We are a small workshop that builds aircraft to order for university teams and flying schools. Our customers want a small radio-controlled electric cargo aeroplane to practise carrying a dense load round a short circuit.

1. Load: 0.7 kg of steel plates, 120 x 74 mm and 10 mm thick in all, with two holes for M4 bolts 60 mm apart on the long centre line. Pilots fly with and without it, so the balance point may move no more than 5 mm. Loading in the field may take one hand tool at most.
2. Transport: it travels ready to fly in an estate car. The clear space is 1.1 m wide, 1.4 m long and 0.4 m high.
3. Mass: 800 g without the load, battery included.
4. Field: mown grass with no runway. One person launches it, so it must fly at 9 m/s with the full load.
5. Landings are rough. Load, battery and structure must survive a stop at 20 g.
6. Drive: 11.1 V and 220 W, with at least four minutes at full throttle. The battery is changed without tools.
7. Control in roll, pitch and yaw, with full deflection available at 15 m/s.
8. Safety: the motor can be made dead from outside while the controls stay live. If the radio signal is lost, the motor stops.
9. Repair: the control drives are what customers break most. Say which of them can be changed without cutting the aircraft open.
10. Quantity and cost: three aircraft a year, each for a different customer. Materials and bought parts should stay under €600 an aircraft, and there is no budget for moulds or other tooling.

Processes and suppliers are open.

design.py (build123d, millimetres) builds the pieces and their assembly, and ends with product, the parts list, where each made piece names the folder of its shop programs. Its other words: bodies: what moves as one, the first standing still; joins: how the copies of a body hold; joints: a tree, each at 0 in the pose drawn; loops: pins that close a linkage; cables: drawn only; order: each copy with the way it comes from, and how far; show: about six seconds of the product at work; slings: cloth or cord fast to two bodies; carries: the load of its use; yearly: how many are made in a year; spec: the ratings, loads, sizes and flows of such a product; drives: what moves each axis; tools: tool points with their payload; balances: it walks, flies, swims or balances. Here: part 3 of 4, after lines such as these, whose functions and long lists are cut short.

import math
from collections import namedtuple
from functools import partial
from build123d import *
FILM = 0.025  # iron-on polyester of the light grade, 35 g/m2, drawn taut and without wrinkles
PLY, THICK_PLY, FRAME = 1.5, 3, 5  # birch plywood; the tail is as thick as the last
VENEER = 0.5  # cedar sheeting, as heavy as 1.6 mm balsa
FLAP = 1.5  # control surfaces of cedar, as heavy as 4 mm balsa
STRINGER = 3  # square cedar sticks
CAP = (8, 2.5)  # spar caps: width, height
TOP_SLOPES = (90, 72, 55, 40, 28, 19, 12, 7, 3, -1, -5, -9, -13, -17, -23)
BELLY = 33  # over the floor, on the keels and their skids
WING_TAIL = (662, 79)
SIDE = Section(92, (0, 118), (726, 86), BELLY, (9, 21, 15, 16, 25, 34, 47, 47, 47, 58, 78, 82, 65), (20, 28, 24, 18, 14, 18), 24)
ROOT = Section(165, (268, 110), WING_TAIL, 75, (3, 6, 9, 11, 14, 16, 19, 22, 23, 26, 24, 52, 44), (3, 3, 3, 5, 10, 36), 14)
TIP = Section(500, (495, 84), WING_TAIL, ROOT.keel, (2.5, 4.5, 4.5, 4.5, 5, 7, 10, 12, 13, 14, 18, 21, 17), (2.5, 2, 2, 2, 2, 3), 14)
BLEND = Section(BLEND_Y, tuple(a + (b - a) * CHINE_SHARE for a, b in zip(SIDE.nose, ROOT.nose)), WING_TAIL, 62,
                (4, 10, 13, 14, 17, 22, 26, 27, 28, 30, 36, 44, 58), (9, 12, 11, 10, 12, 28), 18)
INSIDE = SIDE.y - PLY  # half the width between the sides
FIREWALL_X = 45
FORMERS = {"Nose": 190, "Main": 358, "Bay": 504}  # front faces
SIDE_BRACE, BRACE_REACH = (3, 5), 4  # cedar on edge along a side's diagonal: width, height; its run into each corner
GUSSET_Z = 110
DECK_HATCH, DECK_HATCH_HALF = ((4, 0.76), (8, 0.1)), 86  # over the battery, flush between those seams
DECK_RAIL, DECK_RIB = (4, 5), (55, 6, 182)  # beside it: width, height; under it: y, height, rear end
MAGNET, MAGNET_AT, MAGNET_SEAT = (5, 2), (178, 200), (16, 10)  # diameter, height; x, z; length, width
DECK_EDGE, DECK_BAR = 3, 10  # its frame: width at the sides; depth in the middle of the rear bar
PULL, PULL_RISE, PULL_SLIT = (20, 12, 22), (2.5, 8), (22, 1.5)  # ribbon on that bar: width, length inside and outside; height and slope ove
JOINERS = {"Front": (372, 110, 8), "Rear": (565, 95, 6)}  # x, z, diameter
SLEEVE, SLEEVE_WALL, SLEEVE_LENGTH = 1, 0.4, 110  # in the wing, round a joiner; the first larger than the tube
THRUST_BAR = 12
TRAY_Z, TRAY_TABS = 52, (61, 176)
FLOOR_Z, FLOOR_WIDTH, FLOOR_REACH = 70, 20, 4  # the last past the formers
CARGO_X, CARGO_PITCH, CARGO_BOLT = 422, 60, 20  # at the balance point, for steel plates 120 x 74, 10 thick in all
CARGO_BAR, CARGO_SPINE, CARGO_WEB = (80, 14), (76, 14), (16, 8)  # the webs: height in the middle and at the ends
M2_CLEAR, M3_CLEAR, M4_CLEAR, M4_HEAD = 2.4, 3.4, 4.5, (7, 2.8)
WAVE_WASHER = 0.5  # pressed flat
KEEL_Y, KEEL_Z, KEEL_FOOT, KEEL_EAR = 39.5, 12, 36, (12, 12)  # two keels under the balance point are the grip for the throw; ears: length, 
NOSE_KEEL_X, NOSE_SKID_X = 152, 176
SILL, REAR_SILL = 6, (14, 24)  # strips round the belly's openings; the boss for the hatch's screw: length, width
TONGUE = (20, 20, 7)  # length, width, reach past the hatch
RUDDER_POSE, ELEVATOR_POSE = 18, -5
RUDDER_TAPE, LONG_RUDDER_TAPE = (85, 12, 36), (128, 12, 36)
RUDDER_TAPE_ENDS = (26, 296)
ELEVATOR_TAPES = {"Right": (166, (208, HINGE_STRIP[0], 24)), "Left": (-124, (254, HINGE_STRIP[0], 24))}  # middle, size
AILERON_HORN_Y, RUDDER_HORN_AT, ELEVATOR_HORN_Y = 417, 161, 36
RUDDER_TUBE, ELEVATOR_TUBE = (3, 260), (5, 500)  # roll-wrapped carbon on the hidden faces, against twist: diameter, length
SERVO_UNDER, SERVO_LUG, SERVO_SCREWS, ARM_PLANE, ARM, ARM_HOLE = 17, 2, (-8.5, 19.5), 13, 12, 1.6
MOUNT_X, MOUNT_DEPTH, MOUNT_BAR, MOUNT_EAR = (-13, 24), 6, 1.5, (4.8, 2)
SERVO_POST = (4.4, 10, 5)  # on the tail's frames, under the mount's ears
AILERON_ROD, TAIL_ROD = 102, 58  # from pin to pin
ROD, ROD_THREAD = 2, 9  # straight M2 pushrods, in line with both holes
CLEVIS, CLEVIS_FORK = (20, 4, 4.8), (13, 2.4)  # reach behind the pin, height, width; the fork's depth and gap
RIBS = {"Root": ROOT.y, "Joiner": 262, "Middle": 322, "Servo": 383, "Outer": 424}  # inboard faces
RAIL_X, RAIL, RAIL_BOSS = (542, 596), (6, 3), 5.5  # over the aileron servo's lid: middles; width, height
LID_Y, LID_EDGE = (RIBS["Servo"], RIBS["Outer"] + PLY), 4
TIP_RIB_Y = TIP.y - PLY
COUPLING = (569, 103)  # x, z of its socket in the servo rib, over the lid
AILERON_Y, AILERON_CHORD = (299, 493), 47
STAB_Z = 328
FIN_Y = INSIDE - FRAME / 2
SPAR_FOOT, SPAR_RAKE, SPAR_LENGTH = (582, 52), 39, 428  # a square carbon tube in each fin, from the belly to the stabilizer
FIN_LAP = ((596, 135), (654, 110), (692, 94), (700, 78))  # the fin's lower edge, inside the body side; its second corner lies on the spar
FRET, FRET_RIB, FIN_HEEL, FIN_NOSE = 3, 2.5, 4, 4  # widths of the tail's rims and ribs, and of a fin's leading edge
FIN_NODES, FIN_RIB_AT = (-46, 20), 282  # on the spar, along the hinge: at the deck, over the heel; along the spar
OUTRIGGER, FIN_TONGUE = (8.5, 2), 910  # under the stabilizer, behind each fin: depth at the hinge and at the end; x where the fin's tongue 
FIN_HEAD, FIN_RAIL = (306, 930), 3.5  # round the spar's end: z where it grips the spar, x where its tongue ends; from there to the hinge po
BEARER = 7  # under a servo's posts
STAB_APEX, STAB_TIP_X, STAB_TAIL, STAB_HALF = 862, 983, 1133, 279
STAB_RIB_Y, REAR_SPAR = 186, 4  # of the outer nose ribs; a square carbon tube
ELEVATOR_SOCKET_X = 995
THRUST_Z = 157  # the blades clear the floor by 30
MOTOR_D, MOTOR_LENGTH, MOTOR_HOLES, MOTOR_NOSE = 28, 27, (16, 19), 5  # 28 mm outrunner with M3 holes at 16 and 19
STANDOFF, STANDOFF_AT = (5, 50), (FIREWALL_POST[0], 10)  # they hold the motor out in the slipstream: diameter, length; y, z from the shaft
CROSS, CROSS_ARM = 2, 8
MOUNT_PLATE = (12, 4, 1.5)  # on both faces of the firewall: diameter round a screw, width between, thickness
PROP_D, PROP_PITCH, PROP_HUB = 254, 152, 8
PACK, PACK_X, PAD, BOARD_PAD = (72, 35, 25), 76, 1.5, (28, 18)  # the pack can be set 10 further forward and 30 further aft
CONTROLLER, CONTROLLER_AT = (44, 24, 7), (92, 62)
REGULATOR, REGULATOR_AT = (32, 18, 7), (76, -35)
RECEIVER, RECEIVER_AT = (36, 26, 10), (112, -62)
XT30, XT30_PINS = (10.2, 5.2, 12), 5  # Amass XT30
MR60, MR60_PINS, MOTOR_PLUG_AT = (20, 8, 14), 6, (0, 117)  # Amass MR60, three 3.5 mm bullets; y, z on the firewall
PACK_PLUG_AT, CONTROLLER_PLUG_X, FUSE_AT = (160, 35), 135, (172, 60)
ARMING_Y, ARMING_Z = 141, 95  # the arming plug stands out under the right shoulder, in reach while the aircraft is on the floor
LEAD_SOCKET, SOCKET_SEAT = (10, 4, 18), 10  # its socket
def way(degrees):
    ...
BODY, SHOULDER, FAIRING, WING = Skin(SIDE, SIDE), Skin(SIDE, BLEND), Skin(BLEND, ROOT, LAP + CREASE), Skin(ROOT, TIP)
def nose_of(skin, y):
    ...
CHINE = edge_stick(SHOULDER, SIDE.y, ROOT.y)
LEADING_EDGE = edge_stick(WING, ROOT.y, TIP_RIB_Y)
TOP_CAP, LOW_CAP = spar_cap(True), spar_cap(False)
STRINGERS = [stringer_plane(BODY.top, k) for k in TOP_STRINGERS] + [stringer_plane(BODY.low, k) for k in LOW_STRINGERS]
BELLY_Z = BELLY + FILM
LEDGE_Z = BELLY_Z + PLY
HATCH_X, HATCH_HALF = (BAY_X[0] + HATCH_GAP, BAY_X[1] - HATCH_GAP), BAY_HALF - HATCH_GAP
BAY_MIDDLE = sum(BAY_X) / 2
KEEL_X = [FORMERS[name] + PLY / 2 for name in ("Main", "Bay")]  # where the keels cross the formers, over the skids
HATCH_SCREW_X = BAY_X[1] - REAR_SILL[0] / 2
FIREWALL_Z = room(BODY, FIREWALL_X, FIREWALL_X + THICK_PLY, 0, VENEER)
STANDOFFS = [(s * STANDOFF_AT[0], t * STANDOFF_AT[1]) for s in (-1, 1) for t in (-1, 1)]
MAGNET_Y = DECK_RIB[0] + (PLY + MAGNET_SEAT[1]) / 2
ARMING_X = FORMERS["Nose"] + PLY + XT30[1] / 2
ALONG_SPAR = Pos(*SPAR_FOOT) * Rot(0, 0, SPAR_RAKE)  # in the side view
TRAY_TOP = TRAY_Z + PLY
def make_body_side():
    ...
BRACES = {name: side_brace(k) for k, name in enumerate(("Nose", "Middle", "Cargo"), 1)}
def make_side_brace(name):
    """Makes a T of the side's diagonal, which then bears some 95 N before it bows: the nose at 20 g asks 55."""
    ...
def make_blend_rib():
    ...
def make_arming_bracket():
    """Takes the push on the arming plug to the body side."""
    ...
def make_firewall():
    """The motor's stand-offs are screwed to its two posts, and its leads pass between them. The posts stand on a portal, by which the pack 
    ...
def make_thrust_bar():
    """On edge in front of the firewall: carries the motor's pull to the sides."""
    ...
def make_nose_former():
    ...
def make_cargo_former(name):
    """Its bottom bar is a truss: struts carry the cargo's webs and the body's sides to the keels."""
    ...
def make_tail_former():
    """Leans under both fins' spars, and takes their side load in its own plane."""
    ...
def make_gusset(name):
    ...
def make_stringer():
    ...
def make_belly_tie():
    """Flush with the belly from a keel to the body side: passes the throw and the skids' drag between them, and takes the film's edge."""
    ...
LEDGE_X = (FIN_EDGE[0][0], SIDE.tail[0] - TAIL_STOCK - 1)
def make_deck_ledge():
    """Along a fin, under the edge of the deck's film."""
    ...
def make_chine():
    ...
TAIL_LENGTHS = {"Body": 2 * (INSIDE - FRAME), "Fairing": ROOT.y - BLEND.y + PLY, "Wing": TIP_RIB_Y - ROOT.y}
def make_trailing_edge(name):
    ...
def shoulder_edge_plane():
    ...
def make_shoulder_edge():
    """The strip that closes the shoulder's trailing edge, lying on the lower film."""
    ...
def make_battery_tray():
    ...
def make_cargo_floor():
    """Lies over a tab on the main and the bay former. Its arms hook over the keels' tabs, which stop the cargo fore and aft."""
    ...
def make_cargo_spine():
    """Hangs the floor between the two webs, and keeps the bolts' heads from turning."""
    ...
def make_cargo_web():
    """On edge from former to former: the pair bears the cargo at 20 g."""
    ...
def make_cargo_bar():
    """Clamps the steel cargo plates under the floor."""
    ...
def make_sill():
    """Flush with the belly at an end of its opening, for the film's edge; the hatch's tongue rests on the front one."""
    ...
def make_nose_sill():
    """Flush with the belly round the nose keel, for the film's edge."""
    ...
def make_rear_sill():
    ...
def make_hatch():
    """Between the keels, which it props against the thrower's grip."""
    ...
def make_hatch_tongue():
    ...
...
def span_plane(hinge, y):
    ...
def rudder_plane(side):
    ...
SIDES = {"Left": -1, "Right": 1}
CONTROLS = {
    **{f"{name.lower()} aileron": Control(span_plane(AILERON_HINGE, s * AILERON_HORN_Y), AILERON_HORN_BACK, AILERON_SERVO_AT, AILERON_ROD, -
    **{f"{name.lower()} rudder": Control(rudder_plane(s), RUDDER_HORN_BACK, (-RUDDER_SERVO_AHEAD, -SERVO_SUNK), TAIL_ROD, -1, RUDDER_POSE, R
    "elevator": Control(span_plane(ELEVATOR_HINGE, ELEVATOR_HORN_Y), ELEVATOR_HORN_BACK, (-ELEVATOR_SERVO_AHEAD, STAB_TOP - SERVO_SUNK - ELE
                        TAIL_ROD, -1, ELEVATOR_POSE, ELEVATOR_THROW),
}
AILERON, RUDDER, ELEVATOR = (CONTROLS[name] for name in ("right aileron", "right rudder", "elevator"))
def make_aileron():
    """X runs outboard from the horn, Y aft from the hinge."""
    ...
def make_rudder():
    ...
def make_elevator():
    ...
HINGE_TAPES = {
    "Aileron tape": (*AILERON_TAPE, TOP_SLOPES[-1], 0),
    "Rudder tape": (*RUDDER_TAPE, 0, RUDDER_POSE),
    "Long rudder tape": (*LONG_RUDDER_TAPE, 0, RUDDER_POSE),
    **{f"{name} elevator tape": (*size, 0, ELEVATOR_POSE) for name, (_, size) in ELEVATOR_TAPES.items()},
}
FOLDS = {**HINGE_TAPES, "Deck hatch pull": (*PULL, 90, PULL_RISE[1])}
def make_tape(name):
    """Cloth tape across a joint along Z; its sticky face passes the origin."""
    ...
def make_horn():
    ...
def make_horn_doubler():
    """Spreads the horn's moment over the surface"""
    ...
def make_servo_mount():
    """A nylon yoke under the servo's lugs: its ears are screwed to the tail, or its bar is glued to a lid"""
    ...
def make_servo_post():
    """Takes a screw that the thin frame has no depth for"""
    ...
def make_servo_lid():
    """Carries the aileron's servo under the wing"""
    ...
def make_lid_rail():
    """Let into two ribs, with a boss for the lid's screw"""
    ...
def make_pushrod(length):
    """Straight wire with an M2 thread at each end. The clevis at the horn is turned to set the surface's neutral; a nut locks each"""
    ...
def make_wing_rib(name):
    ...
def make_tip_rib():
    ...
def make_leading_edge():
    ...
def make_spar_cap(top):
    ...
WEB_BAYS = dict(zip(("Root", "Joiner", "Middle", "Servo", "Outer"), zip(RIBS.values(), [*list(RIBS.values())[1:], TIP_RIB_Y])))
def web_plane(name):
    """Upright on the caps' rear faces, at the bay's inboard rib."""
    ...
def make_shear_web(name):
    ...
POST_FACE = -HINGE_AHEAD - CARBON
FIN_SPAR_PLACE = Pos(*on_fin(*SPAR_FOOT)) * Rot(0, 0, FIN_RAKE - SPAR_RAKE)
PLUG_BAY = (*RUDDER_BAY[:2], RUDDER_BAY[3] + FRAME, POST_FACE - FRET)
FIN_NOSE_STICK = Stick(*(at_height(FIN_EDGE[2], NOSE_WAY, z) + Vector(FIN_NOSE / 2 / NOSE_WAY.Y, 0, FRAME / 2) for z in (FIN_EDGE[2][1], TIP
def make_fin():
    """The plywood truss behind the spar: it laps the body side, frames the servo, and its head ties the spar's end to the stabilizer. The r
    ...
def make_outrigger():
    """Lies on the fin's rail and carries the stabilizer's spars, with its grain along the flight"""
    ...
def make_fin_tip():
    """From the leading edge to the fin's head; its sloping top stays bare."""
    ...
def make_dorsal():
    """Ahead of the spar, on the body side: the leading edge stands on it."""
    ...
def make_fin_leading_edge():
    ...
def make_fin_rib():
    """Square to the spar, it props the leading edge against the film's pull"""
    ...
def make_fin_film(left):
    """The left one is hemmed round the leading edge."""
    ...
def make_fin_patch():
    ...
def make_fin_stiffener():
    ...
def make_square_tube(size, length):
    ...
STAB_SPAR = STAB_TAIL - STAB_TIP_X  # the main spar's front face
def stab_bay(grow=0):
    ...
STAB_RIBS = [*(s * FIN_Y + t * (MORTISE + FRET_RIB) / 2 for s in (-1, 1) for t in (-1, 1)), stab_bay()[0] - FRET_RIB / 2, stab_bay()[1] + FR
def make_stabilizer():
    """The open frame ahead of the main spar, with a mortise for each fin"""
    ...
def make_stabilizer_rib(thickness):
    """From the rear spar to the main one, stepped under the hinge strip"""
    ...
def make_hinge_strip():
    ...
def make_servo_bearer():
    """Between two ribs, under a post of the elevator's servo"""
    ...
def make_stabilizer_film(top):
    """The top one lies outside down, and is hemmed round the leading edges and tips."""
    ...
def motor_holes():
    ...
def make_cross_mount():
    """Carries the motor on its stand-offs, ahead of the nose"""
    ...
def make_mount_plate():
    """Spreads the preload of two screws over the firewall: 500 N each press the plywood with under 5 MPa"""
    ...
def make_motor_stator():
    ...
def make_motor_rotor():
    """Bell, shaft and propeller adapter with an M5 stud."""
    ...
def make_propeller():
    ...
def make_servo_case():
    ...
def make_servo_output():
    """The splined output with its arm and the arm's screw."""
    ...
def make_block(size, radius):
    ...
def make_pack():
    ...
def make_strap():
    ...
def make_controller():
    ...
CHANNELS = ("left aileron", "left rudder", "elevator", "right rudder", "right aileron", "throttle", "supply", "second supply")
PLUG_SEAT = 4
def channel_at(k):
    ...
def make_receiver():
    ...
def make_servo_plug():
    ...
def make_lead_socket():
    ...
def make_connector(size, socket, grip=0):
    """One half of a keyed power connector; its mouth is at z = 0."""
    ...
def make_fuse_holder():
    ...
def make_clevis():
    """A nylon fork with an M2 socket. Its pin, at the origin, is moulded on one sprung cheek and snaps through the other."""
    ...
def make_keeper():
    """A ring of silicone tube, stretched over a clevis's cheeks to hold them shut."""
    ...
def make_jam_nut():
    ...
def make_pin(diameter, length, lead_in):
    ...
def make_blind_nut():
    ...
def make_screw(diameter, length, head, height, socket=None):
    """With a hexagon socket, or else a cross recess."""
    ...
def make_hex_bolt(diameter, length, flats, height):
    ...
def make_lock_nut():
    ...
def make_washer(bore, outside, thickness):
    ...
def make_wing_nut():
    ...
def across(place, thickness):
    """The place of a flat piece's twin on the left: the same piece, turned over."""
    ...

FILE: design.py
def pair(place, piece, thickness=PLY):
    """Left, then right."""
    return [across(place, thickness) * piece, place * piece]


def rib_place(skin, y):
    nose = nose_of(skin, y)
    return Pos(nose.X, y, nose.Y) * Rot(90, 0, 0)


def film_place(band, side=1):
    return Pos(band.origin.X, side * band.origin.Y, band.origin.Z)


def station(x):
    return Location(Plane.YZ.offset(x))


MOTOR_PLACE = Location(Plane((FIREWALL_X - MOUNT_PLATE[2] - STANDOFF[1] - CROSS, 0, THRUST_Z), x_dir=(0, 1, 0), z_dir=(-1, 0, 0)))
PROP_SEAT = MOTOR_LENGTH + MOTOR_NOSE
STAB_PLACE = Pos(STAB_TAIL, 0, STAB_Z) * Rot(0, 0, 90)
SPAR_WAY = Vector(way(SPAR_RAKE).X, 0, way(SPAR_RAKE).Y)
TAIL_FORMER_PLACE = Location(Plane((SPAR_FOOT[0], 0, SPAR_FOOT[1]), x_dir=(0, 1, 0), z_dir=Vector(0, 1, 0).cross(SPAR_WAY)).offset(FRAME / 2))
SPANWISE = Location(Plane((0, -FLAP, 0), x_dir=(0, 0, -1), z_dir=(0, -1, 0))) * Pos(0, 0, -FLAP)  # a surface under its control's plane
PACK_PLUG_PLACE = Pos(*PACK_PLUG_AT, TRAY_TOP + XT30[1] / 2) * Rot(90, 0, 0)
ARMING_PLACE = Location(Plane((ARMING_X, ARMING_Y, ARMING_Z), x_dir=(0, 0, 1), z_dir=(0, -1, 0)))
CONTROLLER_PLUG_PLACE = Location(Plane((CONTROLLER_PLUG_X, CONTROLLER_AT[1], TRAY_TOP + XT30[1] / 2), x_dir=(0, 1, 0), z_dir=(1, 0, 0)))
MOTOR_PLUG_PLACE = Pos(FIREWALL_X + THICK_PLY + PAD + MR60[1] / 2, *MOTOR_PLUG_AT) * Rot(180, 0, 90)
RECEIVER_PLACE = Pos(*RECEIVER_AT, TRAY_TOP + PAD)
CARGO_BOLTS = [Pos(CARGO_X + s * CARGO_PITCH / 2, 0, FLOOR_Z) for s in (-1, 1)]
MAGNETS = [Pos(MAGNET_AT[0], s * MAGNET_Y, MAGNET_AT[1]) * Rot(0, turned, 0) for turned in (0, 180) for s in (-1, 1)]  # on the former, then on the hatch
MOUNT_SCREWS = [MOTOR_PLACE * Pos(*at, WAVE_WASHER) for at in STANDOFFS]
FIREWALL_SCREWS = [station(FIREWALL_X + THICK_PLY + MOUNT_PLATE[2] + WAVE_WASHER) * Pos(y, THRUST_Z + z) for y, z in STANDOFFS]
MOUNT_PLATES = [station(x) * Pos(0, THRUST_Z + s * STANDOFF_AT[1]) for x in (FIREWALL_X - MOUNT_PLATE[2], FIREWALL_X + THICK_PLY) for s in (-1, 1)]
HATCH_SCREW_PLACE = Pos(HATCH_SCREW_X, 0, BELLY_Z - WAVE_WASHER) * Rot(180, 0, 0)
SKIDS = [*((x, s * KEEL_Y) for s in (-1, 1) for x in KEEL_X), (NOSE_SKID_X, 0)]
LIDS = [Pos(sum(RAIL_X) / 2, s * sum(LID_Y) / 2, ROOT.keel - PLY) for s in (-1, 1)]
LID_SCREWS = [Pos(x, s * sum(LID_Y) / 2, ROOT.keel) for s in (-1, 1) for x in RAIL_X]
FIN_SOCKET = (PLUG_BAY[0] + 1, PLUG_BAY[2] + LEAD_SOCKET[0] / 2, FILM + FRAME - LEAD_SOCKET[1] / 2)
SOCKETS = dict(zip(CONTROLS, (  # where each servo plugs in; z runs from the socket's back to its mouth
    *(Pos(COUPLING[0], s * (RIBS["Servo"] + PLY + 2 - LEAD_SOCKET[2]), COUPLING[1]) * Rot(-90 * s, 0, 0) for s in (-1, 1)),
    *(Location(fin_plane(s)) * Location(Plane.YZ.shift_origin((0, *FIN_SOCKET[1:])).offset(FIN_SOCKET[0])) for s in (-1, 1)),
    station(ELEVATOR_SOCKET_X) * Pos(stab_bay()[0] - FRET_RIB / 2, STAB_Z - FILM - LEAD_SOCKET[1] / 2))))

def on_edge(x, y, z, thickness):
    """The place of a piece that is drawn in the side view, with its middle plane at y."""
    return Pos(x, y + thickness / 2, z) * Rot(90, 0, 0)


def fin_place(side):
    """The place of a fin's piece that is drawn in the side view."""
    return on_edge(0, side * FIN_Y, 0, FRAME)


def brace_place(name, side):
    middle, up, _ = BRACES[name]
    return Location(Plane((middle.X, side * (INSIDE - SIDE_BRACE[1] / 2), middle.Y), x_dir=(up.X, 0, up.Y), z_dir=(0, 1, 0)))


def joiner_place(name, y=0):
    x, z, _ = JOINERS[name]
    return Pos(x, y, z) * Rot(90, 0, 0)


def ledge_place(side):
    x = sum(LEDGE_X) / 2
    return Pos(x, side * (INSIDE - FRAME - STRINGER / 2), BODY.top.height(x, 0)) * Rot(0, -TOP_SLOPES[-1], 0) * Pos(0, 0, -STRINGER / 2)


def rudder_tape_place(side, start, size):
    return Location(rudder_plane(side)) * Pos(0, 0, RUDDER_HORN_AT - start - size[0] / 2)


if __name__ == "__main__":
    stringer, ledge, sill, skid, keel, cargo_web = make_stringer(), make_deck_ledge(), make_sill(), make_skid(), make_keel(), make_cargo_web()
    deck_rail, hatch_rib, magnet_seat, magnet = make_deck_rail(), make_deck_hatch_rib(), make_magnet_seat(), make_pin(*MAGNET, 0.15)
    hatch_edge, batten, braces, sleeves = make_deck_hatch_edge(), make_deck_hatch_batten(), {name: make_side_brace(name) for name in BRACES}, {name: make_sleeve(name) for name in JOINERS}
    outrigger, fin_tip, dorsal, fin_nose, fin_rib = make_outrigger(), make_fin_tip(), make_dorsal(), make_fin_leading_edge(), make_fin_rib()
    fairing_edge, wing_edge, deck_sheet = make_trailing_edge("Fairing"), make_trailing_edge("Wing"), make_deck_sheet()
    fin, fin_left, fin_right, stiffener, fin_spar = make_fin(), make_fin_film(True), make_fin_film(False), make_fin_stiffener(), make_square_tube(FRAME, SPAR_LENGTH)
    stab_rib, stab_tip, bearer = make_stabilizer_rib(FRET_RIB), make_stabilizer_rib(FRAME), make_servo_bearer()
    aileron, rudder, rudder_tube, horn, doubler = make_aileron(), make_rudder(), make_tube(*RUDDER_TUBE), make_horn(), make_horn_doubler()
    mount, post, lid, rail, case, output = make_servo_mount(), make_servo_post(), make_servo_lid(), make_lid_rail(), make_servo_case(), make_servo_output()
    aileron_rod, tail_rod, clevis, keeper, jam_nut = make_pushrod(AILERON_ROD), make_pushrod(TAIL_ROD), make_clevis(), make_keeper(), make_jam_nut()
    tapes = {name: make_tape(name) for name in FOLDS}
    plug, lead_socket, power_socket, power_plug = make_servo_plug(), make_lead_socket(), make_connector(XT30, True), make_connector(XT30, False)
    servo_screw, button_screw, mount_screw = make_screw(2.2, 6.5, 4.2, 1.8), make_screw(3, 6, 5.7, 1.65, 2), make_screw(3, 8, 5.7, 1.65, 2)
    firewall_screw, mount_plate = make_screw(3, 12, 5.7, 1.65, 2), make_mount_plate()
    cargo_bolt, cargo_washer, wing_nut = make_hex_bolt(4, CARGO_BOLT, *M4_HEAD), make_washer(4.3, 9, WAVE_WASHER), make_wing_nut()
    small_pad, lock_washer, standoff = make_block((*BOARD_PAD, PAD), 1), make_washer(3.2, 7, WAVE_WASHER), make_washer(3, *STANDOFF)
    controls = list(CONTROLS.values())
    assembly = Compound(children=[
        *pair(rib_place(BODY, SIDE.y), make_body_side()),  # Body side
        *[brace_place("Nose", s) * braces["Nose"] for s in (-1, 1)],  # Nose brace
        *[brace_place("Middle", s) * braces["Middle"] for s in (-1, 1)],  # Middle brace
        *[brace_place("Cargo", s) * braces["Cargo"] for s in (-1, 1)],  # Cargo brace
        station(FIREWALL_X) * make_firewall(),  # Firewall-1
        Pos(FIREWALL_X - THRUST_BAR / 2, 0, THRUST_Z - PLY / 2) * make_thrust_bar(),  # Thrust bar-1
        station(FORMERS["Nose"]) * make_nose_former(),  # Nose former-1
        station(FORMERS["Main"]) * make_cargo_former("Main"),  # Main former-1
        station(FORMERS["Bay"]) * make_cargo_former("Bay"),  # Bay former-1
        TAIL_FORMER_PLACE * make_tail_former(),  # Tail former-1
        Pos(FIREWALL_X + THICK_PLY, 0, TRAY_Z) * make_battery_tray(),  # Battery tray-1
        Pos(CARGO_X, 0, FLOOR_Z) * make_cargo_floor(),  # Cargo floor-1
        *[Location(p) * Pos(0, 0, -STRINGER / 2) * stringer for p in STRINGERS],  # Stringer
        *pair(Pos(BAY_MIDDLE, KEEL_Y + THICK_PLY / 2, BELLY_Z), make_belly_tie()),  # Belly tie
        *[ledge_place(s) * ledge for s in (-1, 1)],  # Deck ledge
        *[on_edge(FIREWALL_X, s * (INSIDE - DECK_RAIL[0] / 2), FIREWALL_Z[1], DECK_RAIL[0]) * deck_rail for s in (-1, 1)],  # Deck rail
        Pos(FORMERS["Nose"], 0, BELLY_Z) * make_nose_sill(),  # Nose sill-1
        Pos(FORMERS["Main"] - SILL / 2, 0, BELLY_Z) * sill,  # Front sill-1
        Pos(FORMERS["Bay"] + PLY + SILL / 2, 0, BELLY_Z) * sill,  # Rear batten-1
        Pos(HATCH_SCREW_X, 0, LEDGE_Z) * make_rear_sill(),  # Rear sill-1
        *pair(station(FORMERS["Main"]) * Pos(SIDE.y, GUSSET_Z), make_gusset("Main")),  # Main gusset
        *pair(station(FORMERS["Bay"]) * Pos(SIDE.y, GUSSET_Z), make_gusset("Bay")),  # Bay gusset
        *pair(rib_place(SHOULDER, BLEND.y), make_blend_rib()),  # Blend rib
        station(FORMERS["Nose"]) * Pos(INSIDE, ARMING_Z) * make_arming_bracket(),  # Arming bracket-1
        *pair(CHINE.place(), make_chine(), CHINE.height),  # Chine
        *pair(Location(shoulder_edge_plane()), make_shoulder_edge()),  # Shoulder edge
        Pos(SIDE.tail[0], 0, SIDE.tail[1]) * Rot(90, 0, 0) * make_trailing_edge("Body"),  # Body trailing edge-1
        *[Pos(WING_TAIL[0], s * (ROOT.y - TAIL_LENGTHS["Fairing"] / 2), WING_TAIL[1]) * Rot(90, 0, 0) * fairing_edge for s in (-1, 1)],  # Fairing trailing edge
        joiner_place("Front") * make_joiner("Front"),  # Front joiner-1
        joiner_place("Rear") * make_joiner("Rear"),  # Rear joiner-1
        *pair(joiner_place("Front", SIDE.y + THICK_PLY), make_collar("Front"), THICK_PLY),  # Front collar
        *pair(joiner_place("Rear", SIDE.y + THICK_PLY), make_collar("Rear"), THICK_PLY),  # Rear collar
        *[film_place(BODY.top) * Pos(0, y, 0) * deck_sheet for y in (-INSIDE, 0)],  # Deck sheet
        film_place(BODY.top) * make_deck_film(),  # Deck film-1
        film_place(BODY.top) * make_deck_hatch(),  # Deck hatch-1
        film_place(BODY.top) * make_deck_hatch_film(),  # Deck hatch film-1
        *[on_edge(FIREWALL_X, s * DECK_RIB[0], FIREWALL_Z[1], PLY) * hatch_rib for s in (-1, 1)],  # Deck hatch rib
        *[on_edge(FIREWALL_X, s * (DECK_HATCH_HALF - DECK_EDGE / 2), FIREWALL_Z[1], DECK_EDGE) * hatch_edge for s in (-1, 1)],  # Deck hatch edge
        *[Location(p) * Pos(0, 0, -STRINGER / 2) * batten for p in BATTENS],  # Deck hatch batten
        station(DECK_RIB[2]) * Pos(0, DECK_BAR_Z) * make_deck_hatch_bar(),  # Deck hatch bar-1
        Location(span_plane(Vector(DECK_RIB[2], DECK_BAR_Z + PULL_RISE[0]), 0)) * tapes["Deck hatch pull"],  # Deck hatch pull-1
        *[p * Pos(0, 0, -FRAME) * magnet_seat for p in MAGNETS],  # Magnet seat
        *[p * Pos(0, 0, -MAGNET[1]) * magnet for p in MAGNETS],  # Magnet
        film_place(BODY.top) * make_nose_film(),  # Nose film-1
        film_place(BODY.low) * make_belly_film(),  # Belly film-1
        film_place(SHOULDER.top, -1) * make_shoulder_film(True, True),  # Left shoulder top film-1
        film_place(SHOULDER.top) * make_shoulder_film(True, False),  # Right shoulder top film-1
        film_place(SHOULDER.low, -1) * make_shoulder_film(False, True),  # Left shoulder under film-1
        film_place(SHOULDER.low) * make_shoulder_film(False, False),  # Right shoulder under film-1
        film_place(FAIRING.top, -1) * make_fairing_film(True, True),  # Left fairing top film-1
        film_place(FAIRING.top) * make_fairing_film(True, False),  # Right fairing top film-1
        film_place(FAIRING.low, -1) * make_fairing_film(False, True),  # Left fairing under film-1
        film_place(FAIRING.low) * make_fairing_film(False, False),  # Right fairing under film-1
        film_place(FAIRING.top, -1) * make_shoulder_patch(),  # Shoulder patch-1
        Pos(HATCH_X[0], 0, BELLY_Z) * make_hatch(),  # Hatch-1
        Pos(HATCH_X[0] + TONGUE[0] / 2 - TONGUE[2], 0, LEDGE_Z) * make_hatch_tongue(),  # Hatch tongue-1
        Pos(HATCH_X[0], 0, BELLY) * make_hatch_film(),  # Hatch film-1
        HATCH_SCREW_PLACE * button_screw,  # Hatch screw-1
        Pos(HATCH_SCREW_X, 0, LEDGE_Z + THICK_PLY) * make_blind_nut(),  # Blind nut-1
        *[on_edge(BAY_MIDDLE, s * KEEL_Y, KEEL_Z, THICK_PLY) * keel for s in (-1, 1)],  # Keel
        on_edge(NOSE_SKID_X, 0, KEEL_Z, THICK_PLY) * make_nose_keel(),  # Nose keel-1
        *[Pos(*at) * skid for at in SKIDS],  # Skid
        Pos(CARGO_X, 0, FLOOR_Z + PLY) * make_cargo_spine(),  # Cargo spine-1
        *[on_edge(CARGO_X, s * (CARGO_SPINE[1] + PLY) / 2, FLOOR_Z + PLY, PLY) * cargo_web for s in (-1, 1)],  # Cargo web
        Pos(CARGO_X, 0, FLOOR_Z - THICK_PLY) * make_cargo_bar(),  # Cargo bar-1
        *[p * Pos(0, 0, PLY) * cargo_bolt for p in CARGO_BOLTS],  # Cargo bolt
        *[p * Pos(0, 0, -THICK_PLY - WAVE_WASHER) * cargo_washer for p in CARGO_BOLTS],  # Cargo washer
        *[p * Pos(0, 0, -THICK_PLY - WAVE_WASHER) * Rot(180, 0, 0) * wing_nut for p in CARGO_BOLTS],  # Wing nut

        *pair(rib_place(WING, RIBS["Root"] + PLY), make_wing_rib("Root")),  # Root rib
        *pair(rib_place(WING, RIBS["Joiner"] + PLY), make_wing_rib("Joiner")),  # Joiner rib
        *pair(rib_place(WING, RIBS["Middle"] + PLY), make_wing_rib("Middle")),  # Middle rib
        *pair(rib_place(WING, RIBS["Servo"] + PLY), make_wing_rib("Servo")),  # Servo rib
        *pair(rib_place(WING, RIBS["Outer"] + PLY), make_wing_rib("Outer")),  # Outer rib
        *pair(rib_place(WING, TIP.y), make_tip_rib()),  # Tip rib
        *[joiner_place("Front", s * (ROOT.y + SLEEVE_LENGTH / 2)) * sleeves["Front"] for s in (-1, 1)],  # Front sleeve
        *[joiner_place("Rear", s * (ROOT.y + SLEEVE_LENGTH / 2)) * sleeves["Rear"] for s in (-1, 1)],  # Rear sleeve
        *pair(TOP_CAP.place(), make_spar_cap(True), CAP[1]),  # Top spar cap
        *pair(LOW_CAP.place(), make_spar_cap(False), CAP[1]),  # Lower spar cap
        *pair(Location(web_plane("Root")), make_shear_web("Root"), VENEER),  # Root web
        *pair(Location(web_plane("Joiner")), make_shear_web("Joiner"), VENEER),  # Joiner web
        *pair(Location(web_plane("Middle")), make_shear_web("Middle"), VENEER),  # Middle web
        *pair(Location(web_plane("Servo")), make_shear_web("Servo"), VENEER),  # Servo web
        *pair(Location(web_plane("Outer")), make_shear_web("Outer"), VENEER),  # Outer web
        *pair(LEADING_EDGE.place(), make_leading_edge(), LEADING_EDGE.height),  # Leading edge
        *[Pos(WING_TAIL[0], s * (ROOT.y + TIP_RIB_Y) / 2, WING_TAIL[1]) * Rot(90, 0, 0) * wing_edge for s in (-1, 1)],  # Wing trailing edge
        film_place(WING.top, -1) * make_wing_sheet(True),  # Left wing sheet-1
        film_place(WING.top) * make_wing_sheet(False),  # Right wing sheet-1
        film_place(WING.low, -1) * make_wing_under_film(True),  # Left wing under film-1
        film_place(WING.low) * make_wing_under_film(False),  # Right wing under film-1
        film_place(WING.top, -1) * make_wing_nose_film(True),  # Left wing nose film-1
        film_place(WING.top) * make_wing_nose_film(False),  # Right wing nose film-1
        film_place(WING.top, -1) * make_wing_nose_film(True, outer=True),  # Left outer nose film-1
        film_place(WING.top) * make_wing_nose_film(False, outer=True),  # Right outer nose film-1
        film_place(WING.top, -1) * make_wing_top_film(True),  # Left wing top film-1
        film_place(WING.top) * make_wing_top_film(False),  # Right wing top film-1
        film_place(WING.top, -1) * make_wing_edge_film(True),  # Left wing edge film-1
        film_place(WING.top) * make_wing_edge_film(False),  # Right wing edge film-1
        film_place(WING.top, -1) * make_wing_patch(True),  # Left wing patch-1
        film_place(WING.top) * make_wing_patch(False),  # Right wing patch-1
        film_place(WING.top) * make_rear_patch(),  # Rear patch-1
        film_place(WING.top, -1) * make_edge_tab("Left"),  # Left edge tab-1
        film_place(WING.top) * make_edge_tab("Right"),  # Right edge tab-1
        *pair(Pos(0, FILM, 0) * rib_place(WING, TIP.y), make_wing_tip_film(), FILM),  # Wing tip film

        *[Location(fin_plane(s).offset(FILM)) * fin for s in (-1, 1)],  # Fin
        *[fin_place(s) * Pos(FIN_HEAD[1], STAB_Z) * outrigger for s in (-1, 1)],  # Outrigger
        *[fin_place(s) * Pos(FIN_TONGUE, STAB_Z) * fin_tip for s in (-1, 1)],  # Fin tip
        *[fin_place(s) * Pos(*FIN_LAP[0]) * dorsal for s in (-1, 1)],  # Dorsal
        *[fin_place(s) * FIN_NOSE_STICK.place() * fin_nose for s in (-1, 1)],  # Fin leading edge
        *[fin_place(s) * ALONG_SPAR * Pos(FIN_RIB_AT, 0) * fin_rib for s in (-1, 1)],  # Fin rib
        *[Location(fin_plane(s).offset(FILM)) * Pos(0, POST_FACE) * stiffener for s in (-1, 1)],  # Fin stiffener
        *[Location(fin_plane(s).offset(FILM)) * FIN_SPAR_PLACE * fin_spar for s in (-1, 1)],  # Fin spar
        *[Location(fin_plane(s)) * fin_left for s in (-1, 1)],  # Fin left film
        *[Location(fin_plane(s).offset(FILM + FRAME)) * fin_right for s in (-1, 1)],  # Fin right film
        Location(fin_plane(1).offset(-FILM)) * make_fin_patch(),  # Fin patch-1
        STAB_PLACE * make_stabilizer(),  # Stabilizer-1
        STAB_PLACE * Pos(-STAB_HALF, STAB_SPAR - FRAME / 2) * make_square_tube(FRAME, 2 * STAB_HALF),  # Stabilizer spar-1
        STAB_PLACE * Pos(-STAB_HALF, REAR_SPAR / 2) * make_square_tube(REAR_SPAR, 2 * STAB_HALF),  # Stabilizer rear spar-1
        *[STAB_PLACE * station(y - FRET_RIB / 2) * stab_rib for y in STAB_RIBS],  # Stabilizer rib
        *[STAB_PLACE * station(y) * stab_tip for y in (-STAB_HALF, STAB_HALF - FRAME)],  # Stabilizer tip
        *[STAB_PLACE * Pos(0, y) * bearer for y in (stab_bay()[2] - BEARER, stab_bay()[3])],  # Servo bearer
        STAB_PLACE * Pos(0, 0, REAR_SPAR) * make_hinge_strip(),  # Hinge strip-1
        STAB_PLACE * Pos(0, 0, FRAME + FILM) * Rot(0, 180, 0) * make_stabilizer_film(True),  # Stabilizer top film-1
        STAB_PLACE * Pos(0, 0, -FILM) * make_stabilizer_film(False),  # Stabilizer under film-1

        *pair(AILERON.surface() * SPANWISE, aileron, FLAP),  # Aileron
        *[Location(fin_plane(s)) * Rot(-RUDDER_POSE, 0, 0) * rudder for s in (-1, 1)],  # Rudder
        ELEVATOR.surface() * SPANWISE * make_elevator(),  # Elevator-1
        *[c.tube(RUDDER_TUBE[0]) * rudder_tube for c in controls[2:4]],  # Rudder tube
        ELEVATOR.tube(ELEVATOR_TUBE[0], ELEVATOR_HORN_Y) * make_tube(*ELEVATOR_TUBE),  # Elevator tube-1
        *[Location(span_plane(AILERON_HINGE, s * sum(AILERON_Y) / 2)) * tapes["Aileron tape"] for s in (-1, 1)],  # Aileron tape
        *[rudder_tape_place(s, start, RUDDER_TAPE) * tapes["Rudder tape"] for s, start in ((-1, RUDDER_TAPE_ENDS[0]), (1, RUDDER_TAPE_ENDS[0]), (1, RUDDER_TAPE_ENDS[1] - RUDDER_TAPE[0]))],  # Rudder tape
        rudder_tape_place(-1, RUDDER_TAPE_ENDS[1] - LONG_RUDDER_TAPE[0], LONG_RUDDER_TAPE) * tapes["Long rudder tape"],  # Long rudder tape-1
        Location(span_plane(ELEVATOR_HINGE, ELEVATOR_TAPES["Left"][0])) * tapes["Left elevator tape"],  # Left elevator tape-1
        Location(span_plane(ELEVATOR_HINGE, ELEVATOR_TAPES["Right"][0])) * tapes["Right elevator tape"],  # Right elevator tape-1
        *[c.surface() * Pos(c.horn, 0) * horn for c in controls],  # Horn
        *[c.surface() * Pos(c.horn, -FLAP) * Rot(90, 0, 0) * doubler for c in controls],  # Horn doubler
        *[p * Pos(0, 0, FILM) * rail for p in LID_SCREWS],  # Lid rail
        *[p * lid for p in LIDS],  # Servo lid
        *[p * Pos(0, 0, -PLY) * Rot(180, 0, 0) * servo_screw for p in LID_SCREWS],  # Lid screw
        *[p * post for c in controls[2:] for p in c.posts()],  # Servo post
        *[p * Pos(0, 0, SERVO_POST[2] + MOUNT_EAR[1]) * servo_screw for c in controls[2:] for p in c.posts()],  # Post screw
        *[c.mount() * mount for c in controls],  # Servo mount
        *[c.case() * case for c in controls],  # Servo case
        *[c.arm() * output for c in controls],  # Servo output
        *[c.case() * Pos(x, 0, SERVO_LUG) * servo_screw for c in controls for x in SERVO_SCREWS],  # Servo screw
        *[c.pushrod() * aileron_rod for c in controls[:2]],  # Aileron pushrod
        *[c.pushrod() * tail_rod for c in controls[2:]],  # Tail pushrod
        *[p * clevis for c in controls for p in c.clevises()],  # Clevis
        *[p * keeper for c in controls for p in c.clevises()],  # Keeper
        *[p * station(CLEVIS[0]) * jam_nut for c in controls for p in c.clevises()],  # Jam nut

        MOTOR_PLACE * Pos(0, 0, -CROSS) * make_cross_mount(),  # Cross mount-1
        MOTOR_PLACE * make_motor_stator(),  # Motor stator-1
        MOTOR_PLACE * make_motor_rotor(),  # Motor rotor-1
        *[MOTOR_PLACE * Pos(x, y, -CROSS) * Rot(180, 0, 0) * button_screw for x, y in motor_holes()],  # Motor screw
        *[MOTOR_PLACE * Pos(*at, -CROSS - STANDOFF[1]) * standoff for at in STANDOFFS],  # Stand-off
        *[p * mount_screw for p in MOUNT_SCREWS],  # Mount screw
        *[p * mount_plate for p in MOUNT_PLATES],  # Mount plate
        *[p * firewall_screw for p in FIREWALL_SCREWS],  # Firewall screw
        *[p * Pos(0, 0, -WAVE_WASHER) * lock_washer for p in (*MOUNT_SCREWS, *FIREWALL_SCREWS, HATCH_SCREW_PLACE)],  # Lock washer
        MOTOR_PLACE * Pos(0, 0, PROP_SEAT + PROP_HUB / 2) * make_propeller(),  # Propeller-1
        MOTOR_PLACE * Pos(0, 0, PROP_SEAT + PROP_HUB) * make_washer(5.3, 10, 1),  # Propeller washer-1
        MOTOR_PLACE * Pos(0, 0, PROP_SEAT + PROP_HUB + 1) * make_lock_nut(),  # Propeller nut-1
        Pos(PACK_X, 0, TRAY_TOP) * make_block((PACK[0] - 8, PACK[1] - 5, PAD), 1),  # Battery pad-1
        Pos(PACK_X, 0, TRAY_TOP + PAD) * make_pack(),  # Battery-1
        Pos(PACK_X, 0, TRAY_Z) * make_strap(),  # Battery strap-1
        *[Pos(*at, TRAY_TOP) * small_pad for at in (CONTROLLER_AT, RECEIVER_AT, REGULATOR_AT)],  # Board pad
        station(FIREWALL_X + THICK_PLY) * Pos(MOTOR_PLUG_AT[0], MOTOR_PLUG_AT[1] - BOARD_PAD[1] / 2) * small_pad,  # Board pad-4
        Pos(*CONTROLLER_AT, TRAY_TOP + PAD) * make_controller(),  # Speed controller-1
        Pos(*REGULATOR_AT, TRAY_TOP + PAD) * make_block(REGULATOR, 2),  # Regulator-1
        RECEIVER_PLACE * make_receiver(),  # Receiver-1
        Pos(*FUSE_AT, TRAY_TOP) * make_fuse_holder(),  # Fuse holder-1
        *[place * power_socket for place in (PACK_PLUG_PLACE, ARMING_PLACE, CONTROLLER_PLUG_PLACE)],  # Power socket
        *[place * power_plug for place in (PACK_PLUG_PLACE, CONTROLLER_PLUG_PLACE)],  # Power plug
        ARMING_PLACE * make_connector(XT30, False, 12),  # Arming plug-1
        MOTOR_PLUG_PLACE * make_connector(MR60, True),  # Motor socket-1
        MOTOR_PLUG_PLACE * make_connector(MR60, False),  # Motor plug-1
        *[RECEIVER_PLACE * Pos(*channel_at(k), PLUG_SEAT) * plug for k in range(len(CHANNELS))],  # Servo plug

        *[p * Pos(0, 0, SOCKET_SEAT) * plug for p in SOCKETS.values()],  # Servo plug
        *[p * lead_socket for p in SOCKETS.values()],  # Lead socket
    ])


# ================================================================ product
def made(material, finish, *names, **more):
    return {name: {"folder": name.lower().replace(" ", "_"), "material": material, "finish": finish, **more} for name in names}


def bought(name, finish, grams, material, **more):
    return {"bought": name, "finish": finish, "grams": grams, "material": material, **more}


def sided(*names):
    return [f"{side} {name}" for name in names for side in SIDES]


def numbered(name, *numbers):
    return [f"{name}-{n}" for n in numbers]


def tapped(at, z0, z1):
    return {"male": False, "d": 3, "pitch": 0.5, "from": [*at, z0], "to": [*at, z1]}


BLACK, BLACK_PAINT, ORANGE, PALE_WOOD = "#17171a plastic", "#17171a paint", "#f78f08 plastic", "spruce"
MOTOR_NAME = "brushless outrunner motor 28 mm, 920 rpm/V, 11.1 V 220 W, with propeller adapter"
SERVO_NAME = "metal-geared digital micro servo 12 g, 6 V, 0.45 N m, with arm"
SERVO_TORQUE, SERVO_SPEED = 0.45, 500
WEBS = [f"{name} web" for name in WEB_BAYS]
SIDE_BRACES = [f"{name} brace" for name in BRACES]
WING_RIBS = [f"{name} rib" for name in RIBS]
BULKHEADS = ["Firewall-1", *(f"{name} former-1" for name in (*FORMERS, "Tail"))]

pieces = {
    **made("plywood", "plywood", "Body side", "Firewall", "Thrust bar", *(f"{name} former" for name in (*FORMERS, "Tail")), "Battery tray", "Cargo floor", "Cargo spine", "Cargo web", "Cargo bar",
           "Belly tie", "Nose sill", "Front sill", "Rear sill", "Main gusset", "Bay gusset", "Blend rib", "Arming bracket", "Front collar", "Rear collar", "Hatch", "Hatch tongue",
           "Deck hatch rib", "Deck hatch bar", "Magnet seat", "Horn doubler", *WING_RIBS),
    **made("plywood", "plywood", "Rear batten", folder="front_sill"),
    **made("plywood", BLACK_PAINT, "Fin", "Stabilizer", "Servo lid", "Keel", "Nose keel"),
    **made("cedar", PALE_WOOD, "Stringer", *SIDE_BRACES, "Deck ledge", "Chine", "Top spar cap", "Lower spar cap", "Leading edge", *WEBS, "Deck sheet", "Deck hatch", "Deck hatch edge", "Deck hatch batten", *sided("wing sheet"),
           "Outrigger", "Fin tip", "Fin leading edge", "Fin rib", "Stabilizer rib", "Stabilizer tip", "Servo bearer", "Hinge strip", "Aileron", "Rudder", "Elevator"),
    **made("cedar", BLACK_PAINT, "Deck rail", "Dorsal", "Tip rib", "Shoulder edge", "Body trailing edge", "Fairing trailing edge", "Wing trailing edge"),
    **made("PET", BLACK, "Nose film", "Deck film", "Deck hatch film", "Belly film", "Hatch film", "Fin left film", "Fin right film", flexible=True,
           *sided("wing under film", "wing nose film", "outer nose film", "wing edge film")),
    # The laps of these eight are shrunk down after they are laid on.
    **made("PET", BLACK, *sided("shoulder top film", "shoulder under film"), set=True),
    **made("PET", BLACK, *sided("fairing top film", "fairing under film"), flexible=True, set=True),
    **made("PET", "#2a2c31 plastic", "Stabilizer top film", "Stabilizer under film", flexible=True),
    **made("PET", ORANGE, *sided("wing top film"), "Wing tip film", flexible=True),
    **made("PET", "#dd8c14 plastic", *sided("wing patch", "edge tab"), "Rear patch", flexible=True),
    **made("PET", "#77797c plastic", "Shoulder patch", "Fin patch", flexible=True),
    **made("fabric", "#9497a1 plastic", *HINGE_TAPES),
    **made("fabric", BLACK, "Deck hatch pull"),
    **made("foam", "black rubber", "Skid"),
    **made("PA12", BLACK, "Horn", "Servo mount", "Servo post", "Lid rail"),
    **made("stainless steel 304", "stainless steel", "Aileron pushrod", "Tail pushrod"),
    **made("aluminium 5052-H32", "aluminium", "Cross mount", "Mount plate"),
    "Front joiner": bought("pultruded carbon tube 8 x 7, 547 long", BLACK, 9.7, "carbon fibre"),
    "Rear joiner": bought("pultruded carbon tube 6 x 5, 547 long", BLACK, 7.1, "carbon fibre"),
    "Front sleeve": bought("spiral-wound paper wing-tube sleeve 9 x 8.2, 110 long", "#a98255 paint", 0.95, "paper"),
    "Rear sleeve": bought("spiral-wound paper wing-tube sleeve 7 x 6.2, 110 long", "#a98255 paint", 0.75, "paper"),
    "Fin spar": bought("pultruded square carbon tube 5 x 5 x 0.5, 428 long", BLACK, 5.8, "carbon fibre"),
    "Fin stiffener": bought("pultruded carbon strip 5 x 0.5, 303 long", BLACK, 1.2, "carbon fibre"),
    "Stabilizer spar": bought("pultruded square carbon tube 5 x 5 x 0.5, 558 long", BLACK, 7.5, "carbon fibre"),
    "Stabilizer rear spar": bought("pultruded square carbon tube 4 x 4 x 0.5, 558 long", BLACK, 5.9, "carbon fibre"),
    "Rudder tube": bought("carbon tube 3 x 2, roll-wrapped at 45 degrees, 260 long", BLACK, 1.5, "carbon fibre"),
    "Elevator tube": bought("carbon tube 5 x 4, roll-wrapped at 45 degrees, 500 long", BLACK, 5.3, "carbon fibre"),
    "Stand-off": bought("round aluminium stand-off 5 x 50, M3 at both ends", "#202024 paint", 1.7, "aluminium", threads=[tapped((0, 0), 0, 10), tapped((0, 0), STANDOFF[1], STANDOFF[1] - 10)]),
    "Motor stator": bought(MOTOR_NAME, "copper", 26, "aluminium", threads=[tapped(at, 0, 5.5) for at in motor_holes()]),
    "Motor rotor": bought(MOTOR_NAME, "#202024 paint", 26, "aluminium", threads=[{"male": True, "d": 5, "pitch": 0.8, "from": [0, 0, PROP_SEAT + 16], "to": [0, 0, PROP_SEAT + 2]}]),
    "Propeller": bought("propeller 10 x 6 inch (254 x 152)", BLACK, 10, "PA6-GF30"),
    "Servo case": bought(SERVO_NAME, "#24262e plastic", 10.5, "ABS"),
    "Servo output": bought(SERVO_NAME, BLACK, 1.5, "PA6"),
    "Battery": bought("lithium-polymer battery pack 3S 11.1 V 1500 mAh 25C with protection and thermistor", "#2456b4 plastic", 130, "PVC"),
    "Speed controller": bought("brushless speed controller 11.1 V 25 A with brake, low-voltage and thermal cut-off", "#b3231c plastic", 14, "PVC"),
    "Regulator": bought("switching regulator 11.1 V to 6 V 8 A, short-circuit-proof, with two output leads", "#2a7a3c plastic", 8, "PVC"),
    "Receiver": bought("radio receiver 2.4 GHz, 6 channels and two supply ports, 6 V", "#3a3d42 plastic", 7, "ABS"),
    "Fuse holder": bought("mini blade fuse 25 A in its holder", "#d9d4c4 plastic", 4, "PA6"),
    # The live side of each pair is the socket: on the pack, at the arming plug, and toward the controller.
    "Power socket": bought("XT30U-F socket (female), 20 A continuous and 30 A peak", "#e8c21a plastic", 1, "PA6"),
    "Power plug": bought("XT30U-M plug (male), 20 A continuous and 30 A peak", "#e8c21a plastic", 1, "PA6"),
    "Arming plug": bought("XT30U-M loop plug (male), 20 A continuous and 30 A peak, arming switch", "#d2281e plastic", 2, "PA6"),
    "Motor socket": bought("MR60 socket, three 3.5 mm bullets, 30 A", "#e8c21a plastic", 2.5, "PA6"),
    "Motor plug": bought("MR60 plug, three 3.5 mm bullets, 30 A", "#e8c21a plastic", 2, "PA6"),
    "Servo plug": bought("three-pin servo plug, 2.54 mm", BLACK, 0.4, "PA6"),
    "Lead socket": bought("three-pin servo socket, 2.54 mm", BLACK, 0.6, "PA6"),
    "Clevis": bought("nylon snap clevis M2 with a moulded-on, barbed 1.5 mm pin", BLACK, 0.3, "PA6", flexible=True,
                     threads=[{"male": False, "d": ROD, "pitch": 0.4, "from": [CLEVIS[0], 0, 0], "to": [CLEVIS_FORK[0], 0, 0]}]),
    "Keeper": bought("silicone clevis keeper, 3 long", "black rubber", 0.03, "silicone"),
    "Battery pad": bought("self-adhesive hook-and-loop pad 64 x 30", "#303030 plastic", 1.2, "fabric"),
    "Board pad": bought("self-adhesive hook-and-loop pad 28 x 18", "#303030 plastic", 0.3, "fabric"),
    "Battery strap": bought("hook-and-loop battery strap 16 mm", "#303030 plastic", 1.5, "fabric", flexible=True),
    "Blind nut": bought("blind nut (T-nut) M3", "zinc steel", 0.5, "steel", threads=[tapped((0, 0), 0.6, 0.2 - THICK_PLY)]),
    "Servo screw": {"bought": "TAPPING 2.2x6.5"},
    "Lid screw": {"bought": "TAPPING 2.2x6.5"},
    "Post screw": {"bought": "TAPPING 2.2x6.5"},
    "Hatch screw": {"bought": "ISO7380 M3x6"},
    # These three are set with thread-locker.
    "Motor screw": {"bought": "ISO7380 M3x6"},
    "Mount screw": {"bought": "ISO7380 M3x8"},
    "Firewall screw": {"bought": "ISO7380 M3x12"},
    "Jam nut": {"bought": "ISO4035 M2"},
    "Magnet": {"bought": "MAGNET 5x2"},
    "Lock washer": {"bought": "DIN137 M3"},
    "Cargo bolt": {"bought": f"ISO4017 M4x{CARGO_BOLT}"},
    "Cargo washer": {"bought": "DIN137 M4"},
    "Wing nut": {"bought": "DIN315 M4"},
    "Propeller washer": {"bought": "ISO7089 M5", "finish": "blackened steel"},
    "Propeller nut": {"bought": "ISO7040 M5", "finish": "blackened steel"},
}

# surface, pushrod, what carries the servo's mount, the hinge tapes, what they stick to
LINKAGES = dict(zip(CONTROLS, (
    ("Aileron-1", "Aileron pushrod-1", "Servo lid-1", ["Aileron tape-1"], "Left wing top film-1"),
    ("Aileron-2", "Aileron pushrod-2", "Servo lid-2", ["Aileron tape-2"], "Right wing top film-1"),
    ("Rudder-1", "Tail pushrod-1", "Fin-1", ["Rudder tape-1", "Long rudder tape-1"], "Fin left film-1"),
    ("Rudder-2", "Tail pushrod-2", "Fin-2", ["Rudder tape-2", "Rudder tape-3"], "Fin left film-2"),
    ("Elevator-1", "Tail pushrod-3", None, ["Left elevator tape-1", "Right elevator tape-1"], "Hinge strip-1"))))
TUBES = {"Rudder-1": ["Rudder tube-1"], "Rudder-2": ["Rudder tube-2"], "Elevator-1": ["Elevator tube-1"]}

joins = []


def glue(copy, *others):
    joins.extend([copy, other, "glue"] for other in others)


def put(copies, way=None, travel=20, **more):
    return {"put": [copies] if isinstance(copies, str) else list(copies), **({"from": list(way), "travel": travel} if way is not None else {}), **more}


UP, DOWN, AFT, AHEAD, RIGHT, LEFT = (0, 0, 1), (0, 0, -1), (1, 0, 0), (-1, 0, 0), (0, 1, 0), (0, -1, 0)
STRINGER_COPIES = numbered("Stringer", *range(1, len(STRINGERS) + 1))
STAB_RIB_COPIES = [*numbered("Stabilizer rib", *range(1, len(STAB_RIBS) + 1)), *numbered("Stabilizer tip", 1, 2)]
bodies = {"airframe": ["Body side-1"], "propeller": ["Motor rotor-1", "Propeller-1", "Propeller washer-1", "Propeller nut-1"]}
joints = [{"name": "propeller", "type": "hinge", "on": "airframe", "moves": "propeller", "at": list(MOTOR_PLACE.position), "axis": AHEAD}]
drives = [{"joint": "propeller", "by": ["Motor stator-1", "Motor rotor-1"], "rated": 0.16, "peak": 0.2, "speed": 49800, "brake": False}]
loops, slings, servo_groups, tail_servos, hanging, linking = [], [], [], [], {}, {}

for n, (name, control) in enumerate(CONTROLS.items(), 1):
    flap, pushrod, carrier, hinge_tapes, skin = LINKAGES[name]
    axis, outward = list(control.plane.z_dir), control.plane.z_dir * control.hand
    tube, (clevises, keepers, nuts) = TUBES.get(flap, []), (numbered(piece, 2 * n - 1, 2 * n) for piece in ("Clevis", "Keeper", "Jam nut"))
    bodies.update({name: [flap, f"Horn-{n}", f"Horn doubler-{n}", *tube], f"{name} arm": [f"Servo output-{n}"], f"{name} rod": [pushrod, *clevises, *keepers, *nuts]})
    joints += [
        {"name": name, "type": "hinge", "on": "airframe", "moves": name, "at": control.world((0, 0)), "axis": axis, "range": [-control.throw - control.pose, control.throw - control.pose], "flexes": hinge_tapes[0]},
        {"name": f"{name} servo", "type": "hinge", "on": "airframe", "moves": f"{name} arm", "at": control.world(control.servo), "axis": axis},
        {"name": f"{name} link", "type": "hinge", "on": f"{name} arm", "moves": f"{name} rod", "at": control.world(control.pin), "axis": axis}]
    loops.append({"between": [f"{name} rod", name], "at": control.world(control.hole), "axis": axis})
    slings += [[strip, "airframe", name] for strip in hinge_tapes[1:]]  # the second tape is as much the hinge as the first
    least, most = min(control.ratios()), max(control.ratios())
    drives.append({"joint": name, "by": [f"Servo case-{n}", f"Servo output-{n}"], "rated": round(SERVO_TORQUE / 2 * least, 2), "peak": round(SERVO_TORQUE * least, 2),
                   "speed": round(SERVO_SPEED / most, -1), "brake": False})
    glue(f"Horn-{n}", flap, f"Horn doubler-{n}")
    glue(flap, f"Horn doubler-{n}", *tube)
    for strip in hinge_tapes:
        glue(strip, flap, skin)
    joins += [[ring, fork, "press"] for ring, fork in zip(keepers, clevises)]
    along = Plane(control.pushrod()).x_dir
    servo_groups += [
        {"group": f"{name} servo", "steps": [put(f"Servo mount-{n}"), put([f"Servo case-{n}", f"Servo output-{n}"], outward, 25), put(numbered("Servo screw", 2 * n - 1, 2 * n), outward, 10)]},
        *({"group": f"{name} clevis {k}", "steps": [put(fork), put(ring, along * s, 15)]} for k, fork, ring, s in zip((1, 2), clevises, keepers, (1, -1))),
        {"group": f"{name} link", "steps": [put(pushrod), put(nuts[0], -along, 10), put(nuts[1], along, 10), put(f"@{name} clevis 1", -along, 10), put(f"@{name} clevis 2", along, 10)]}]
    if "aileron" in name:
        glue(f"Servo mount-{n}", carrier)
    else:
        ears, away = (2 * n - 5, 2 * n - 4), -control.plane.y_dir
        for post, bearer in zip(numbered("Servo post", *ears), [carrier] * 2 if carrier else numbered("Servo bearer", 1, 2)):
            glue(post, bearer)
        tail_servos += [put(f"@{name} servo", away, 30), put(numbered("Post screw", *ears), away, 10),
                        put(f"Servo plug-{len(CHANNELS) + n}", path=[list(Plane(SOCKETS[name]).z_dir * 9), list(away * 30)])]
    face = control.plane.x_dir * -way(control.pose).Y + control.plane.y_dir * way(control.pose).X
    toward = (way(TOP_SLOPES[-1]).X, 0, way(TOP_SLOPES[-1]).Y) if "aileron" in name else control.plane.y_dir
    hanging[name] = [{"group": name, "steps": [put(flap), *(put(copy, -face, 10) for copy in (f"Horn doubler-{n}", *tube)), put(f"Horn-{n}", face, 10), put(hinge_tapes, face, 30)]},
                     put(f"@{name}", toward, 40)]
    # The forks are sprung open over arm and horn and snapped shut, with the keepers slid back meanwhile.
    linking[name] = put(f"@{name} link", control.plane.y_dir, 30)

for n in (1, 2):
    glue(f"Body side-{n}", *BULKHEADS, "Thrust bar-1", "Battery tray-1", *STRINGER_COPIES, f"Deck rail-{n}", f"Main gusset-{n}", f"Bay gusset-{n}", f"Chine-{n}", f"Fin-{n}", f"Dorsal-{n}", f"Fin spar-{n}",
         *(f"{name}-{n}" for name in (*SIDE_BRACES, "Belly tie", "Front collar", "Rear collar")), "Front joiner-1", "Rear joiner-1", "Nose film-1", "Deck film-1", "Belly film-1", f"Deck sheet-{n}")
    glue(f"Keel-{n}", "Main former-1", "Bay former-1", "Cargo floor-1", f"Belly tie-{n}", *numbered("Skid", 2 * n - 1, 2 * n))
    glue(f"Belly tie-{n}", "Main former-1", "Bay former-1", "Belly film-1")
    glue(f"Cargo web-{n}", "Cargo floor-1", "Cargo spine-1")
    glue(f"Deck ledge-{n}", f"Fin-{n}", f"Dorsal-{n}", "Deck film-1")
    for member in (f"Deck hatch rib-{n}", f"Deck hatch edge-{n}"):
        glue(member, "Deck hatch-1", "Deck hatch bar-1", *numbered("Deck hatch batten", 1, 2))
    glue(f"Magnet seat-{n + 2}", f"Deck hatch rib-{n}", "Deck hatch bar-1")
    glue(f"Deck hatch batten-{n}", "Deck hatch-1")
    glue("Nose former-1", f"Magnet seat-{n}", f"Deck rail-{n}")
    glue(f"Servo bearer-{n}", *numbered("Stabilizer rib", len(STAB_RIBS) - 1, len(STAB_RIBS)))
    joins.append([f"Magnet-{n + 2}", f"Magnet-{n}", "magnet"])
for n in range(1, len(MAGNETS) + 1):
    glue(f"Magnet-{n}", f"Magnet seat-{n}")
for rib in STAB_RIB_COPIES:
    glue(rib, "Stabilizer spar-1", "Stabilizer rear spar-1", "Hinge strip-1", "Stabilizer top film-1", "Stabilizer under film-1")
glue("Battery tray-1", "Firewall-1", "Nose former-1", "Battery pad-1", *numbered("Board pad", 1, 2, 3), "Fuse holder-1", "Power plug-1", "Power socket-3")
glue("Firewall-1", "Thrust bar-1", "Board pad-4")
glue("Arming bracket-1", "Body side-2", "Blend rib-2", "Power socket-2")
glue("Power socket-2", "Blend rib-2")
glue("Nose keel-1", "Nose former-1", "Battery tray-1", "Nose sill-1", "Skid-5")
glue("Cargo floor-1", "Main former-1", "Bay former-1")
glue("Cargo spine-1", "Cargo floor-1", "Cargo bolt-1", "Cargo bolt-2")
glue("Nose sill-1", "Nose former-1", "Belly film-1")
glue("Front sill-1", "Main former-1", "Belly film-1")
glue("Rear batten-1", "Bay former-1", "Belly film-1")
glue("Rear sill-1", "Bay former-1", "Blind nut-1")
glue("Body trailing edge-1", "Fin-1", "Fin-2", "Deck film-1", "Belly film-1")
glue("Deck film-1", "Deck sheet-1", "Deck sheet-2")
glue("Deck hatch-1", "Deck hatch film-1")
glue("Deck hatch bar-1", "Deck hatch-1", "Deck hatch pull-1")
glue("Rear patch-1", "Right wing top film-1", "Right wing edge film-1")
glue("Hatch-1", "Hatch tongue-1", "Hatch film-1")
glue("Shoulder patch-1", "Left fairing top film-1")
glue("Fin patch-1", "Fin left film-2")
glue("Stabilizer-1", "Stabilizer spar-1", "Stabilizer top film-1", "Stabilizer under film-1", *numbered("Fin", 1, 2), *numbered("Outrigger", 1, 2))
glue("Hinge strip-1", "Stabilizer rear spar-1")
glue("Stabilizer top film-1", "Left elevator tape-1", "Right elevator tape-1")
glue("Lead socket-5", "Stabilizer under film-1")
glue("Battery pad-1", "Battery-1")
glue("Board pad-1", "Speed controller-1")
glue("Board pad-2", "Receiver-1")
glue("Board pad-3", "Regulator-1")
glue("Board pad-4", "Motor socket-1")
joins.append(["Battery strap-1", "Battery-1", "tie"])  # it closes on itself by hook and loop, round pack and tray
joins += [[f"Servo plug-{n}", "Receiver-1", "press"] for n in range(1, len(CHANNELS) + 1)]
joins += [[f"Servo plug-{len(CHANNELS) + n}", f"Lead socket-{n}", "press"] for n in range(1, len(SOCKETS) + 1)]
joins += [["Power plug-1", "Power socket-1", "press"], ["Arming plug-1", "Power socket-2", "press"], ["Power plug-2", "Power socket-3", "press"], ["Motor plug-1", "Motor socket-1", "press"]]

shoulders, fins, wings, covering = [], [], [], []
